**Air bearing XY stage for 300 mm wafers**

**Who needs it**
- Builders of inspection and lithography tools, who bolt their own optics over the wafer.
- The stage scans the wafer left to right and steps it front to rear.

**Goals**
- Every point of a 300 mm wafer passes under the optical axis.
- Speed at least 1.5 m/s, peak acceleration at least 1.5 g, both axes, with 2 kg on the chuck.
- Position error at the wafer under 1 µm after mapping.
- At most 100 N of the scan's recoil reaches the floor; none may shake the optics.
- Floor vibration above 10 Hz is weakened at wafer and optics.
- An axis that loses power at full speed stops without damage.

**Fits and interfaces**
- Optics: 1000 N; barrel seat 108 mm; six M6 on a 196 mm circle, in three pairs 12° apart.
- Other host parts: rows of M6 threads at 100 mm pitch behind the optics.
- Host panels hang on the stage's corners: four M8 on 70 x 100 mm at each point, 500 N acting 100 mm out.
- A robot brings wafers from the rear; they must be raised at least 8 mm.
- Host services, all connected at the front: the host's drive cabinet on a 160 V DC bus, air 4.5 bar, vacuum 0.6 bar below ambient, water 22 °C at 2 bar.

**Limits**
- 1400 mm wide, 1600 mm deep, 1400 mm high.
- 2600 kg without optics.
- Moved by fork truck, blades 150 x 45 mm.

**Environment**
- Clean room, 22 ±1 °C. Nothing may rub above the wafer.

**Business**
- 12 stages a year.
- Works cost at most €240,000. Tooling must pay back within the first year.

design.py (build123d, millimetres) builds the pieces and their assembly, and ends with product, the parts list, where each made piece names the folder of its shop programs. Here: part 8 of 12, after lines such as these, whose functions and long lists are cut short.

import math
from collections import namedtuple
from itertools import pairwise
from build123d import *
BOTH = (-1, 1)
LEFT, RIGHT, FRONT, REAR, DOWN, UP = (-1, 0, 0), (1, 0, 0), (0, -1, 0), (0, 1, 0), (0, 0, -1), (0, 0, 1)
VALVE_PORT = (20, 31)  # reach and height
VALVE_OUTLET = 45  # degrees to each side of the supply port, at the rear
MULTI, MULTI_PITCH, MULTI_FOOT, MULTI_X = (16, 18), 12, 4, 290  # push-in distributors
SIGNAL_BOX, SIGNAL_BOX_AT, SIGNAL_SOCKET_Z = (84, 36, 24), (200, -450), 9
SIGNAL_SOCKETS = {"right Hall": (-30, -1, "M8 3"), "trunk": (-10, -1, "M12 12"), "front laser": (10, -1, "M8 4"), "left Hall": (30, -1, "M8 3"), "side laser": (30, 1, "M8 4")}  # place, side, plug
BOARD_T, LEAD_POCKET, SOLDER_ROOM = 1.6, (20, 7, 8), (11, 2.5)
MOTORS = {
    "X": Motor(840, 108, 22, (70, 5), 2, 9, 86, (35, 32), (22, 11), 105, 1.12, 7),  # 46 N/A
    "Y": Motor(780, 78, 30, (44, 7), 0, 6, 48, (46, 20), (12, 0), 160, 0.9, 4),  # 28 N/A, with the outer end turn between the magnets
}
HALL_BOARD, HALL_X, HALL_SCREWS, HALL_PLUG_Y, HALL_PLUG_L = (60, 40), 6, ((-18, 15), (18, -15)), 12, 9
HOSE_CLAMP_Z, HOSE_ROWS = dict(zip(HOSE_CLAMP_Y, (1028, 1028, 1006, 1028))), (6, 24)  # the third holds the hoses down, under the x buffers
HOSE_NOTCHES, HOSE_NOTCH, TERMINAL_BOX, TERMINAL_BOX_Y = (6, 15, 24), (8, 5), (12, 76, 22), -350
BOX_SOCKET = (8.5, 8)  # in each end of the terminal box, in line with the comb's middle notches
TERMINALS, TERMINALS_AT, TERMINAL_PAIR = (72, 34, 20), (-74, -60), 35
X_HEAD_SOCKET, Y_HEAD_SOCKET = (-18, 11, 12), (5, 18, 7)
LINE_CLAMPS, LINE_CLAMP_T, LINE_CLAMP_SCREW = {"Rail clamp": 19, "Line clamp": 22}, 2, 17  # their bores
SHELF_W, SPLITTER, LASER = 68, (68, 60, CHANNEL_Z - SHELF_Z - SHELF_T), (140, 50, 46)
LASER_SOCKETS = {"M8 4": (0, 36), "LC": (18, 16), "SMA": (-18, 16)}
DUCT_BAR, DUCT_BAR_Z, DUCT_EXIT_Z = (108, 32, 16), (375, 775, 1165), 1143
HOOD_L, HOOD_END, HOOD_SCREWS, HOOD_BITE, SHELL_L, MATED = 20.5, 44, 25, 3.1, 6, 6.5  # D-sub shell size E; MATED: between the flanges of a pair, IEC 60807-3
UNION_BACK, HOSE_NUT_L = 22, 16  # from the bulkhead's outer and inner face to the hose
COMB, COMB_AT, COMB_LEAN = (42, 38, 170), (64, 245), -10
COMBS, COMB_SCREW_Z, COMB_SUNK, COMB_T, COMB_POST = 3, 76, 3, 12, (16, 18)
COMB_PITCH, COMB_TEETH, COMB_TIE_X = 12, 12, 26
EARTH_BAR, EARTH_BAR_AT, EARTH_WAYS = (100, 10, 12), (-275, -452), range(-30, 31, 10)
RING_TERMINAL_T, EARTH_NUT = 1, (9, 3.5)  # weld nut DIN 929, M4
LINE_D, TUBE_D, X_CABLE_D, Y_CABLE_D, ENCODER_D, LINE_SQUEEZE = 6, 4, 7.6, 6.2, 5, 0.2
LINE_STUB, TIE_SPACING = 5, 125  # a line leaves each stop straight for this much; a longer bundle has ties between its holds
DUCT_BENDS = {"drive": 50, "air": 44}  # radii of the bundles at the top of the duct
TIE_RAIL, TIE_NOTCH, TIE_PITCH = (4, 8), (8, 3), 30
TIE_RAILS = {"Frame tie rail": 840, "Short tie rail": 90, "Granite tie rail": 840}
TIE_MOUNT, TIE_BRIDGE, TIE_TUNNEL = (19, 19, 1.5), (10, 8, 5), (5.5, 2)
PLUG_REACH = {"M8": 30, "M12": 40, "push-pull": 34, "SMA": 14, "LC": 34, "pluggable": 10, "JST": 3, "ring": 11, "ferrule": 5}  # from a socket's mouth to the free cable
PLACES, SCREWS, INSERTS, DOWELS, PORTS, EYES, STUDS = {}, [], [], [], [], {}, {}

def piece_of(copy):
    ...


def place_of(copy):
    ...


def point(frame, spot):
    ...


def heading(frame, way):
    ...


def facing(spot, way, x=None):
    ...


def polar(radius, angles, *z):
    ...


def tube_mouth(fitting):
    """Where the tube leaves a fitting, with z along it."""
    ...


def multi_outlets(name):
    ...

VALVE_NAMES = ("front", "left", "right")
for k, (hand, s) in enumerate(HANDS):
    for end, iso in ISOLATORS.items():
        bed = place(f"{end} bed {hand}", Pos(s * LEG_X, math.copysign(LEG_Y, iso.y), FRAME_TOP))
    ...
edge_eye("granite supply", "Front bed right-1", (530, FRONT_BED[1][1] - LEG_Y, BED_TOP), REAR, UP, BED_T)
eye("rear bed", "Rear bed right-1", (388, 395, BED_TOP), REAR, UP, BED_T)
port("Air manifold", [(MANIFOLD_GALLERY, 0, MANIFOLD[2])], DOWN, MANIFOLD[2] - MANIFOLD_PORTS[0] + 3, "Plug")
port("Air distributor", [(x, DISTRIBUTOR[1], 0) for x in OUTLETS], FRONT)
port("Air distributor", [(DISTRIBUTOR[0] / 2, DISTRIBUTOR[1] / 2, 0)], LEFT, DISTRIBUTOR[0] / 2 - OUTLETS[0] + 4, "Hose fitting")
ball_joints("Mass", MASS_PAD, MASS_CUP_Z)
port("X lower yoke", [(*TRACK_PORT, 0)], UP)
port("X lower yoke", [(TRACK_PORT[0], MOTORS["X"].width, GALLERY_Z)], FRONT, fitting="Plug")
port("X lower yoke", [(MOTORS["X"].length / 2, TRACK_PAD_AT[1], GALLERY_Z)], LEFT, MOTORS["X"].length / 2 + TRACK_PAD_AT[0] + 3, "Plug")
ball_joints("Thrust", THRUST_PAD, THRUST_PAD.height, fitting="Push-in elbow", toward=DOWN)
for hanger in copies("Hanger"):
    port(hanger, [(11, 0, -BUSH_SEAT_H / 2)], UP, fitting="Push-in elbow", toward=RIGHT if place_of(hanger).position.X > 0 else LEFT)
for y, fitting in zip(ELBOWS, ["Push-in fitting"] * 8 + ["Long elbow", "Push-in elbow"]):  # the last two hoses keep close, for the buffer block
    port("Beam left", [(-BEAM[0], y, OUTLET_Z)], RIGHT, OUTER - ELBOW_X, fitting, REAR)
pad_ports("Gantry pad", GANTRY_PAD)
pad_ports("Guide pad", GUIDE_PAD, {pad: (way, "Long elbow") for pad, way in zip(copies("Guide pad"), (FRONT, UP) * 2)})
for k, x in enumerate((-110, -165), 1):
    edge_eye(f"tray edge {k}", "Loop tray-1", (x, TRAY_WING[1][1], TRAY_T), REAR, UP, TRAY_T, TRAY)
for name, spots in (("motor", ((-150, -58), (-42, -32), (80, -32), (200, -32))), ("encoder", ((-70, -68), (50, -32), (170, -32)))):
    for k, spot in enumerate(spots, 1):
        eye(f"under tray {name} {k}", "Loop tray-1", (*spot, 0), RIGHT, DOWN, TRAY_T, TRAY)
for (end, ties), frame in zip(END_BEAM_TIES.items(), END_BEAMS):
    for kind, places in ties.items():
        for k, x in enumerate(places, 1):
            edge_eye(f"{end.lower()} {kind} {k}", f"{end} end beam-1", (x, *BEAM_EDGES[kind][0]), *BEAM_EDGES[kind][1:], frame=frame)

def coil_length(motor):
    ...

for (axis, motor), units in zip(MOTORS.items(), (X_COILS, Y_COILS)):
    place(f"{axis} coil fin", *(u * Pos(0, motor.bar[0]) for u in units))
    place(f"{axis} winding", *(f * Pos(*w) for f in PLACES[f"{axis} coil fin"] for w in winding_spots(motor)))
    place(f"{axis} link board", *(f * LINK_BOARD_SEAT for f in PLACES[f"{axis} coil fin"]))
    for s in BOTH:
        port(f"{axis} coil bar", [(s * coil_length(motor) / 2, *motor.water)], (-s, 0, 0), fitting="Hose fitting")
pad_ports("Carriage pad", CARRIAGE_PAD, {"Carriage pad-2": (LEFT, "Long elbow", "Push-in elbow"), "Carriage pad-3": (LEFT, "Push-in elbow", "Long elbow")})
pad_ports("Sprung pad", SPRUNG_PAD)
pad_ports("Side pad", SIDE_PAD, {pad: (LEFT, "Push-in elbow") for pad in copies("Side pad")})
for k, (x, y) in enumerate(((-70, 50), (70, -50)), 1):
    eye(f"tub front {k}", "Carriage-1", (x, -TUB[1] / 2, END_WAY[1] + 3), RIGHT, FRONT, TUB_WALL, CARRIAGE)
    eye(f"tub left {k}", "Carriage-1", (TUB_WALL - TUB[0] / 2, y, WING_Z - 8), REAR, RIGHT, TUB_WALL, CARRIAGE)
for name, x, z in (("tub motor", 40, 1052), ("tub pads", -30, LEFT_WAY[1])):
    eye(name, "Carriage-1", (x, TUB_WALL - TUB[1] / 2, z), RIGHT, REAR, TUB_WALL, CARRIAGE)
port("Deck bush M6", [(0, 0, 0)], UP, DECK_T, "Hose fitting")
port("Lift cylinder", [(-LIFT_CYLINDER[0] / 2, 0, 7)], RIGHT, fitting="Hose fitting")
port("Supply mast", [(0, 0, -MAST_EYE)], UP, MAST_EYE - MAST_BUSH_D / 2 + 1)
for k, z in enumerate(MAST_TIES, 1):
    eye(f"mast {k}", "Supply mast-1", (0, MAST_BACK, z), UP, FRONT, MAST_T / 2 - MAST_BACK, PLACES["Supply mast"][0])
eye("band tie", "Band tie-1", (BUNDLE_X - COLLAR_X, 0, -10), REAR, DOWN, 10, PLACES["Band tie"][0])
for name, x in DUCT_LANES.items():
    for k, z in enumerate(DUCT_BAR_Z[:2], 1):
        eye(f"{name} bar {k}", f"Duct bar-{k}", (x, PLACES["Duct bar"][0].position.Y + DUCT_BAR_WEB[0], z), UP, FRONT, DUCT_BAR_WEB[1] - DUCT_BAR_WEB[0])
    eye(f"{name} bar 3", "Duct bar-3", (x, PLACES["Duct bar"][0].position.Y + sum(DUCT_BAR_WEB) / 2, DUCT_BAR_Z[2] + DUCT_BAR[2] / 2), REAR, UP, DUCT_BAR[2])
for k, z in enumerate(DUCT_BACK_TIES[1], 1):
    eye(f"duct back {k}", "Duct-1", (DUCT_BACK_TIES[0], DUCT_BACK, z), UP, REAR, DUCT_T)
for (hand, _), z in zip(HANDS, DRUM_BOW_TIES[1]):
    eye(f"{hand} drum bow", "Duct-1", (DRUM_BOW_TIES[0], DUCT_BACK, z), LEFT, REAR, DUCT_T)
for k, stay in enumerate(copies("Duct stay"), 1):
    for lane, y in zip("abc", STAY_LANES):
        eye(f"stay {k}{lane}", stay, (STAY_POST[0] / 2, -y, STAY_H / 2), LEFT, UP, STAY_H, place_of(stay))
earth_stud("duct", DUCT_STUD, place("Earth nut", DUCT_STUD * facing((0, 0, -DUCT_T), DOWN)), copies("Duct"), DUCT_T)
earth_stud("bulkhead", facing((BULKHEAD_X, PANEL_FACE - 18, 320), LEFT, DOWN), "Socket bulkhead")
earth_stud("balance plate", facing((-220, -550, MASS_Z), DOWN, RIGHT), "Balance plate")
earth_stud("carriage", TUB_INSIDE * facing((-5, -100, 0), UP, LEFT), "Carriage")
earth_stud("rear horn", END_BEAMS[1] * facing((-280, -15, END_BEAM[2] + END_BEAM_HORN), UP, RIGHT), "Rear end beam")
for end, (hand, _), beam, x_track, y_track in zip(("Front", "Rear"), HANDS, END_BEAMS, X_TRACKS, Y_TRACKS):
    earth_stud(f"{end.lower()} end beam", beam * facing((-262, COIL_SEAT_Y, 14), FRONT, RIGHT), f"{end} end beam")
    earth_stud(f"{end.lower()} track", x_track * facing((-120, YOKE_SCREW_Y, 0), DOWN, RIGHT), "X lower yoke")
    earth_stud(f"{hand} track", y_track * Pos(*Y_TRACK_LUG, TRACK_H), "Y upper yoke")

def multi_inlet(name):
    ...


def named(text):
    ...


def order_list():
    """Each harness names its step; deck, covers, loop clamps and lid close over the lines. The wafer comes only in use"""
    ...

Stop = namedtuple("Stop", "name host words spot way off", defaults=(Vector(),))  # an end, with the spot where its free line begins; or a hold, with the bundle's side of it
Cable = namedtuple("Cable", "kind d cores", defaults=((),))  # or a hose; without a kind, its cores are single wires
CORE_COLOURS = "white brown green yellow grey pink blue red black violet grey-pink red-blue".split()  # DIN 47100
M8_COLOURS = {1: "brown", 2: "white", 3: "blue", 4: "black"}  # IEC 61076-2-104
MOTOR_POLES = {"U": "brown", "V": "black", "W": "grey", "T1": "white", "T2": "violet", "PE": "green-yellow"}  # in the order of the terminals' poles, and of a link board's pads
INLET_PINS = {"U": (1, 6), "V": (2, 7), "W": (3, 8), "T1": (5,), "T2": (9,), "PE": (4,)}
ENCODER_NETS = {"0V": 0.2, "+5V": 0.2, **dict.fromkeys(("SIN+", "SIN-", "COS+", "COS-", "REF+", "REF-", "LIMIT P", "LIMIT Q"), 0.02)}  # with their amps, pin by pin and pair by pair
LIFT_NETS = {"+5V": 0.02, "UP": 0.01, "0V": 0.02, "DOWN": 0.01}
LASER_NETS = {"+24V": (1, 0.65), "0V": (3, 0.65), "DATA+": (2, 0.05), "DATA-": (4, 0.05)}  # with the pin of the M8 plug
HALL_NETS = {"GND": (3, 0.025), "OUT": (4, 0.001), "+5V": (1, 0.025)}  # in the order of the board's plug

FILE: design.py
def motor_cable(axis, side):
    """An x motor's phase has two pins and two cores, which end in one twin ferrule. The screen is clamped in the hood, and joins the earth core at the terminals."""
    pins = 2 if axis == "X" else 1
    cores = []
    for pole, (net, colour) in enumerate(MOTOR_POLES.items(), 1):
        size, amps = (" 0.25 mm2", 0.001) if net[0] == "T" else ("", 0 if net == "PE" else MOTORS[axis].amps / pins)
        cores += [(f"{side} {net}", pin, pole, colour + size, amps) for pin in INLET_PINS[net][:pins]]
    return Cable("7x0.5+2x0.25 screened chain cable", X_CABLE_D, cores) if axis == "X" else Cable("4x0.5+2x0.25 screened robot cable", Y_CABLE_D, cores)


def motor_leads(axis, side):
    """They are soldered to the link board and potted in the coil bar."""
    sizes = [(1 if axis == "X" else 0.5, MOTORS[axis].amps)] * 3 + [(0.25, 0.001)] * 2
    return Cable(None, 1.5, [(f"{side} {net}>{net}", k, k, f"{mm2} mm2 PTFE 600 V {colour}", amps) for k, ((net, colour), (mm2, amps)) in enumerate(zip(MOTOR_POLES.items(), sizes), 1)])


def encoder_cable(unit):
    cores = [(f"{unit} {net}", k, k, CORE_COLOURS[k - 1] + " 0.14 mm2" * (k <= 2), amps) for k, (net, amps) in enumerate(ENCODER_NETS.items(), 1)]
    return Cable("8x0.08+2x0.14 screened twisted pair robot cable", ENCODER_D, cores)


def laser_cable(unit):
    return Cable("4x0.14 screened twisted pair cable", 4.4, [(f"{unit} {net}", pin, pin, M8_COLOURS[pin], amps) for net, (pin, amps) in LASER_NETS.items()])


def hall_cable(unit):
    return Cable("3x0.14 screened chain cable", 4, [(f"{unit}>OUT" if net == "OUT" else net, pin, k, M8_COLOURS[pin], amps) for k, (net, (pin, amps)) in enumerate(HALL_NETS.items(), 1)])


TRUNK_NETS = [(f"{end} laser {net}", amps) for end in ("front", "side") for net, (_, amps) in LASER_NETS.items()] + [("+5V", 0.05), ("left Hall", 0.001), ("GND", 0.05), ("right Hall", 0.001)]
TRUNK_CABLE = Cable("12x0.14 screened twisted pair flex cable", 6.3, [(net, k, k, CORE_COLOURS[k - 1], amps) for k, (net, amps) in enumerate(TRUNK_NETS, 1)])
TRIM_CABLE = Cable("2x0.25 screened cable", 4.7, [("TRIM+", 14, 1, M8_COLOURS[1], 1), ("TRIM-", 15, 3, M8_COLOURS[3], 1)])
LIFT_CABLE = Cable("4x0.14 robot cable", 3.9, [(f"lift {net}", len(ENCODER_NETS) + k, k, M8_COLOURS[k], amps) for k, (net, amps) in enumerate(LIFT_NETS.items(), 1)])
EARTH_LEAD = Cable(None, 4.2, [("PE", 1, 1, "4 mm2 flex green-yellow", 0)])
MOTOR_EARTH = Cable(None, 1.8, [("PE", len(MOTOR_POLES), 1, "1 mm2 PTFE green-yellow", 0)])
LOOP_EARTH = Cable("grey 1x4 chain cable", 5.7, [("PE", 1, 1, "green-yellow", 0)])


def main_steps():
    """For each copy and group, the number and the name of the step that brings it to the machine."""
    steps, groups = {}, {}
    for number, step in enumerate(order_list()):
        if "group" in step:
            groups["@" + step["group"]] = members(step["steps"])
        for name in step.get("put", ()):
            steps.update(dict.fromkeys([name, *groups.get(name, ())], (number, name)))
    return steps


def members(steps):
    return [name for step in steps for name in step.get("put") or members(step["steps"])]


STEPS = main_steps()


# ---- Ends
def end_on(name, host, by, mouth, **words):
    """mouth: of the socket or terminal, with z outward."""
    out = heading(mouth, UP)
    return Stop(name, words.get("drawn", host), {"on": host, "by": by, "at": mouth.position, "out": out, **words}, point(mouth, (0, 0, PLUG_REACH.get(by.split()[0], 0))), out)


def plug(name, host, by, spot, out, row=None, **words):
    rows = {"row": heading(place_of(host), row)} if row else {}
    return end_on(name, host, by, place_of(host) * facing(spot, out), **rows, **words)


def in_fitting(fitting):
    return end_on(fitting.lower(), fitting, "fitting", tube_mouth(fitting))


def at_port(copy, k=0):
    return in_fitting([p.copy for p in PORTS if p.host == copy][k])._replace(name=f"{copy.lower()} port {k + 1}")


def at_multiple(name, k=None):
    """One of its outlets, or else its inlet."""
    which, spot, out = ("inlet", multi_inlet(name), LEFT) if k is None else (k + 1, (multi_outlets(name)[k], 0, MULTI[1]), UP)
    return plug(f"{name.lower()} {which}", f"{name}-1", "fitting", spot, out)


def at_valve(k, side=0):
    """Its supply, or the outlet on one side of this."""
    angle = [90 - side * VALVE_OUTLET]
    return plug(f"{VALVE_NAMES[k]} valve {'PAB'[side]}", f"Level valve-{k + 1}", "fitting", polar(VALVE_PORT[0], angle, VALVE_PORT[1])[0], polar(1, angle, 0)[0])


def at_union(n):
    return plug(f"union {n}", f"Release ring-{n}", "fitting", (0, 0, -UNION_BACK), DOWN)


def at_coupling(n):
    return plug(f"coupling {n}", f"Hose nut-{n}", "fitting", (0, 0, HOSE_NUT_L), UP)


def at_panel(n):
    """D-sub, shell size E: a motor's has 9 turned contacts of size 20, a signal socket 15 of size 22."""
    hood = named("Motor inlet, Panel socket")[n - 1]
    by, rating = ("D-sub 9", {"amps": 7.5}) if piece_of(hood) == "Motor inlet" else ("D-sub 15", {})
    return end_on(f"socket {n}", "Socket bulkhead-1", by, place_of(hood) * facing((HOOD_END, 0, 0), RIGHT), drawn=hood, keyed="screwed into its own numbered cut-out", **rating)


def at_terminals(on, k, side):
    """Motor k's plug: its cable's on side 1, its own leads' on side -1."""
    spot = (BOTH[k] * TERMINAL_PAIR / 2, side * TERMINALS[1] / 2, TERMINALS[2] / 2)
    return plug(f"motor {k + 1} {'cable' if side > 0 else 'leads'}", f"{on} terminals-1", "pluggable 5.08 6", spot, (0, side, 0), RIGHT, fitted_in_place=True, keyed=f"coding pin at pole {k + 2 + side}")


def at_link_board(copy):
    spot = point(place_of(copy), (coil_length(MOTORS[copy[0]]) / 2 - LEAD_POCKET[0] / 2, 0, -LEAD_POCKET[1] / 2))
    out = heading(place_of(copy), RIGHT)
    return Stop(copy.lower(), copy, {"board": copy, "ref": "J1", "out": out, "after": copy}, spot, out)


def at_hall_board(copy):
    return Stop(copy.lower(), copy, {"board": copy, "ref": "J1"}, point(place_of(copy), (HALL_X, HALL_PLUG_Y + HALL_PLUG_L, BOARD_T + 2.5)), heading(place_of(copy), REAR))


def at_signal_box(name):
    x, side, by = SIGNAL_SOCKETS[name]
    return plug(f"box {name}", "Signal box-1", by, (x, side * SIGNAL_BOX[1] / 2, SIGNAL_SOCKET_Z), (0, side, 0), keyed="marked sleeve")


def at_terminal_box(side):
    return plug(f"terminal box {'in' if side < 0 else 'out'}", "Terminal box-1", "JST GH 10", (BOX_SOCKET[0], side * TERMINAL_BOX[1] / 2, BOX_SOCKET[1]), (0, side, 0), UP)


def at_laser(n, by, **words):
    return plug(f"laser {n} {by}", f"Laser head-{n}", by, (-LASER[0] / 2, *LASER_SOCKETS[by]), LEFT, REAR, **words)


def at_read_head(copy):
    return plug(copy.lower(), copy, "push-pull 10", *((X_HEAD_SOCKET, LEFT) if copy[0] == "X" else (Y_HEAD_SOCKET, REAR)))


def at_stud(name):
    seat = place_of(STUDS[name]) * Pos(0, 0, -RING_TERMINAL_T)
    return end_on(f"{name} earth", STUDS[name], "ring M4", seat * facing((0, 0, 0), RIGHT), row=heading(seat, UP))


def at_earth_bar(n, side):
    return plug(f"earth bar {n}", "Earth bar-1", "ferrule", (EARTH_WAYS[n - 1], side * EARTH_BAR[1] / 2, EARTH_BAR[2] / 2), (0, side, 0))


# ---- Holds
def tied(*names):
    """Cable ties in these eyes."""
    return [Stop(name, EYES[name].host, {"tie": EYES[name].host}, EYES[name].at, EYES[name].along.normalized(), EYES[name].off) for name in names]


def tied_along(row):
    return tied(*(name for name in EYES if name[:-2] == row))


def tie_on(host, spot, along, off, mark=""):
    frame = place_of(host)
    return Stop(f"{host.lower()} tie {mark}".strip(), host, {"tie": host}, point(frame, spot), heading(frame, along), heading(frame, off))


def on_rail(rail, *notches, side=0):
    """Ties at these notches, counted from the rail's middle: on its edge, or in the corner at one side."""
    shift = 0.5 * (TIE_RAILS[piece_of(rail)] // TIE_PITCH % 2 == 0)
    spots = [((k - math.copysign(shift, k)) * TIE_PITCH, side * TIE_RAIL[0] / 2, 0 if side else TIE_RAIL[1]) for k in notches]
    return [tie_on(rail, spot, RIGHT, (0, side, 1), f"{k:+}{' ab'[side]}") for k, spot in zip(notches, spots)]


def on_mount(mount):
    return tie_on(mount, (0, 0, TIE_BRIDGE[2]), RIGHT, UP)


def on_tooth(comb, n):
    return tie_on(f"Strain comb-{comb}", (COMB_TIE_X, COMB_T - COMB[1], (n - (COMB_TEETH + 1) / 2) * COMB_PITCH), RIGHT, REAR, n)


def in_clamp(host, spot, along=REAR, mark="", **words):
    return Stop(f"{host.lower()} {mark}".strip(), host, {"by": host, **words}, point(place_of(host), spot), heading(place_of(host), along))


def in_p_clip(copy):
    return in_clamp(copy, (0, 0, LINE_CLAMP_T + LINE_CLAMPS[piece_of(copy)] / 2))


def in_pockets(row, reach, *clamps):
    return [in_clamp(f"Hose clamp-{n}", (reach, 0, HOSE_ROWS[row]), mark=("lower", "upper")[row]) for n in clamps]


def up_duct(lane):
    """The tied bundle is dressed toward the lid, and so gains the room for its bend over the top bar."""
    low, middle, top = tied_along(f"{lane} bar")
    radius = DUCT_BENDS[lane]
    bend = [top.spot + (0, y, z + DUCT_BAR[2] / 2 - radius) for y, z in polar(radius, (180, 150, 120))]
    return [low, {"in": "Duct-1"}, middle, {"in": "Duct-1", "dressed": True}, bend[0] - (0, 0, 2 * radius), *bend, top]


def beside(hold, shift):
    """For a line that shares a tie with another bundle."""
    return hold._replace(name=f"{hold.name} beside", spot=hold.spot + shift)


def put_off(stop, step):
    return stop._replace(words={**stop.words, "after": step})

def breakout(name, spot, along, **words):
    return Stop(name, None, words, Vector(spot), Vector(along).normalized())


# ---- Harnesses
def bundle_d(sizes):
    return sum(sizes) if len(sizes) < 3 else 1.2 * math.hypot(*sizes)


def free_length(start, points, end):
    """Of a fair curve from stop to stop through the points."""
    def leaving(stop, toward):
        chord = (toward - stop.spot).normalized()
        way = stop.way * (math.copysign(1, stop.way.dot(chord)) if "along" in stop.words else 1)
        return way if stop.host or "row" in stop.words else (way + chord).normalized()  # a round bundle gives at a breakout

    first, last = leaving(start, [*points, end.spot][0]), leaving(end, [start.spot, *points][-1])
    spots = [start.spot + first * LINE_STUB, *points, end.spot + last * LINE_STUB]
    chords = [(b - a).normalized() for a, b in pairwise(spots)]
    ways = [first, *((a + b).normalized() for a, b in pairwise(chords)), -last]
    length = 2 * LINE_STUB
    for (a, b), (u, v) in zip(pairwise(spots), pairwise(ways)):
        handle = (b - a).length / 3 / math.cos(math.radians(u.get_angle(v)) / 4) ** 2
        length += Edge.make_bezier(a, a + u * handle, b - v * handle, b).length
    return round(length)


def harness(name, after, *routes):
    """Lines that pass the same two stops share a run. An end or a hold on a piece that comes later than the harness is plugged or closed when that piece is there."""
    ends, holds, sizes, legs, cables, wires = {}, {}, {}, {}, [], []
    for line, *way in routes:
        start, end, strands = way[0], way[-1], [line.d] * (1 if line.kind else len(line.cores))
        ends |= {start.name: start, end.name: end}
        marks = [k for k, item in enumerate(way) if isinstance(item, Stop)]
        for k in marks[1:-1]:
            holds[way[k].name] = way[k]
            sizes.setdefault(way[k].name, []).extend(strands)
        for i, j in pairwise(marks):
            legs.setdefault(frozenset((way[i].name, way[j].name)), []).append(way[i : j + 1])
        if line.kind:
            cores = {"cores": [[net, str(a), str(b), *rest] for net, a, b, *rest in line.cores]} if line.cores else {}
            cables.append({"kind": line.kind, "d": line.d, "from": start.name, "to": end.name, **cores})
        else:
            wires += [[net, f"{start.name}.{a}", f"{end.name}.{b}", *rest] for net, a, b, *rest in line.cores]
    for key, hold in holds.items():
        spot = hold.spot + hold.off * (bundle_d(sizes[key]) / 2)
        holds[key] = hold._replace(spot=spot, words={**hold.words, "at": spot, "along": hold.way})
    stops, runs = ends | holds, []
    for (start, *between, end), *others in legs.values():
        points = [Vector(item) for item in between if isinstance(item, (tuple, Vector))]
        length = next((item for item in between if isinstance(item, int)), None) or free_length(stops[start.name], points, stops[end.name])
        cover = next((item for item in between if isinstance(item, str)), "ties" if others and length > TIE_SPACING else None)
        manner = next((item for item in between if isinstance(item, dict)), {})
        runs.append({"via": [start.name, length, *points, end.name], **({"cover": cover} if cover else {}), **manner})

    def later(stop):
        number, step = STEPS[stop.host or after]
        return {"after": step} if number > STEPS[after][0] and step != "@deck" else {}  # the chuck's hose is pushed in while the deck hangs over the tub

    def worded(group):
        return {key: later(stop) | stop.words for key, stop in group.items()}

    return {"name": name, "after": after, "ends": worded(ends), "holds": worded(holds), "runs": runs, "wires": wires, "cables": cables}


def within(frame, *spots):
    return [point(frame, spot) for spot in spots]
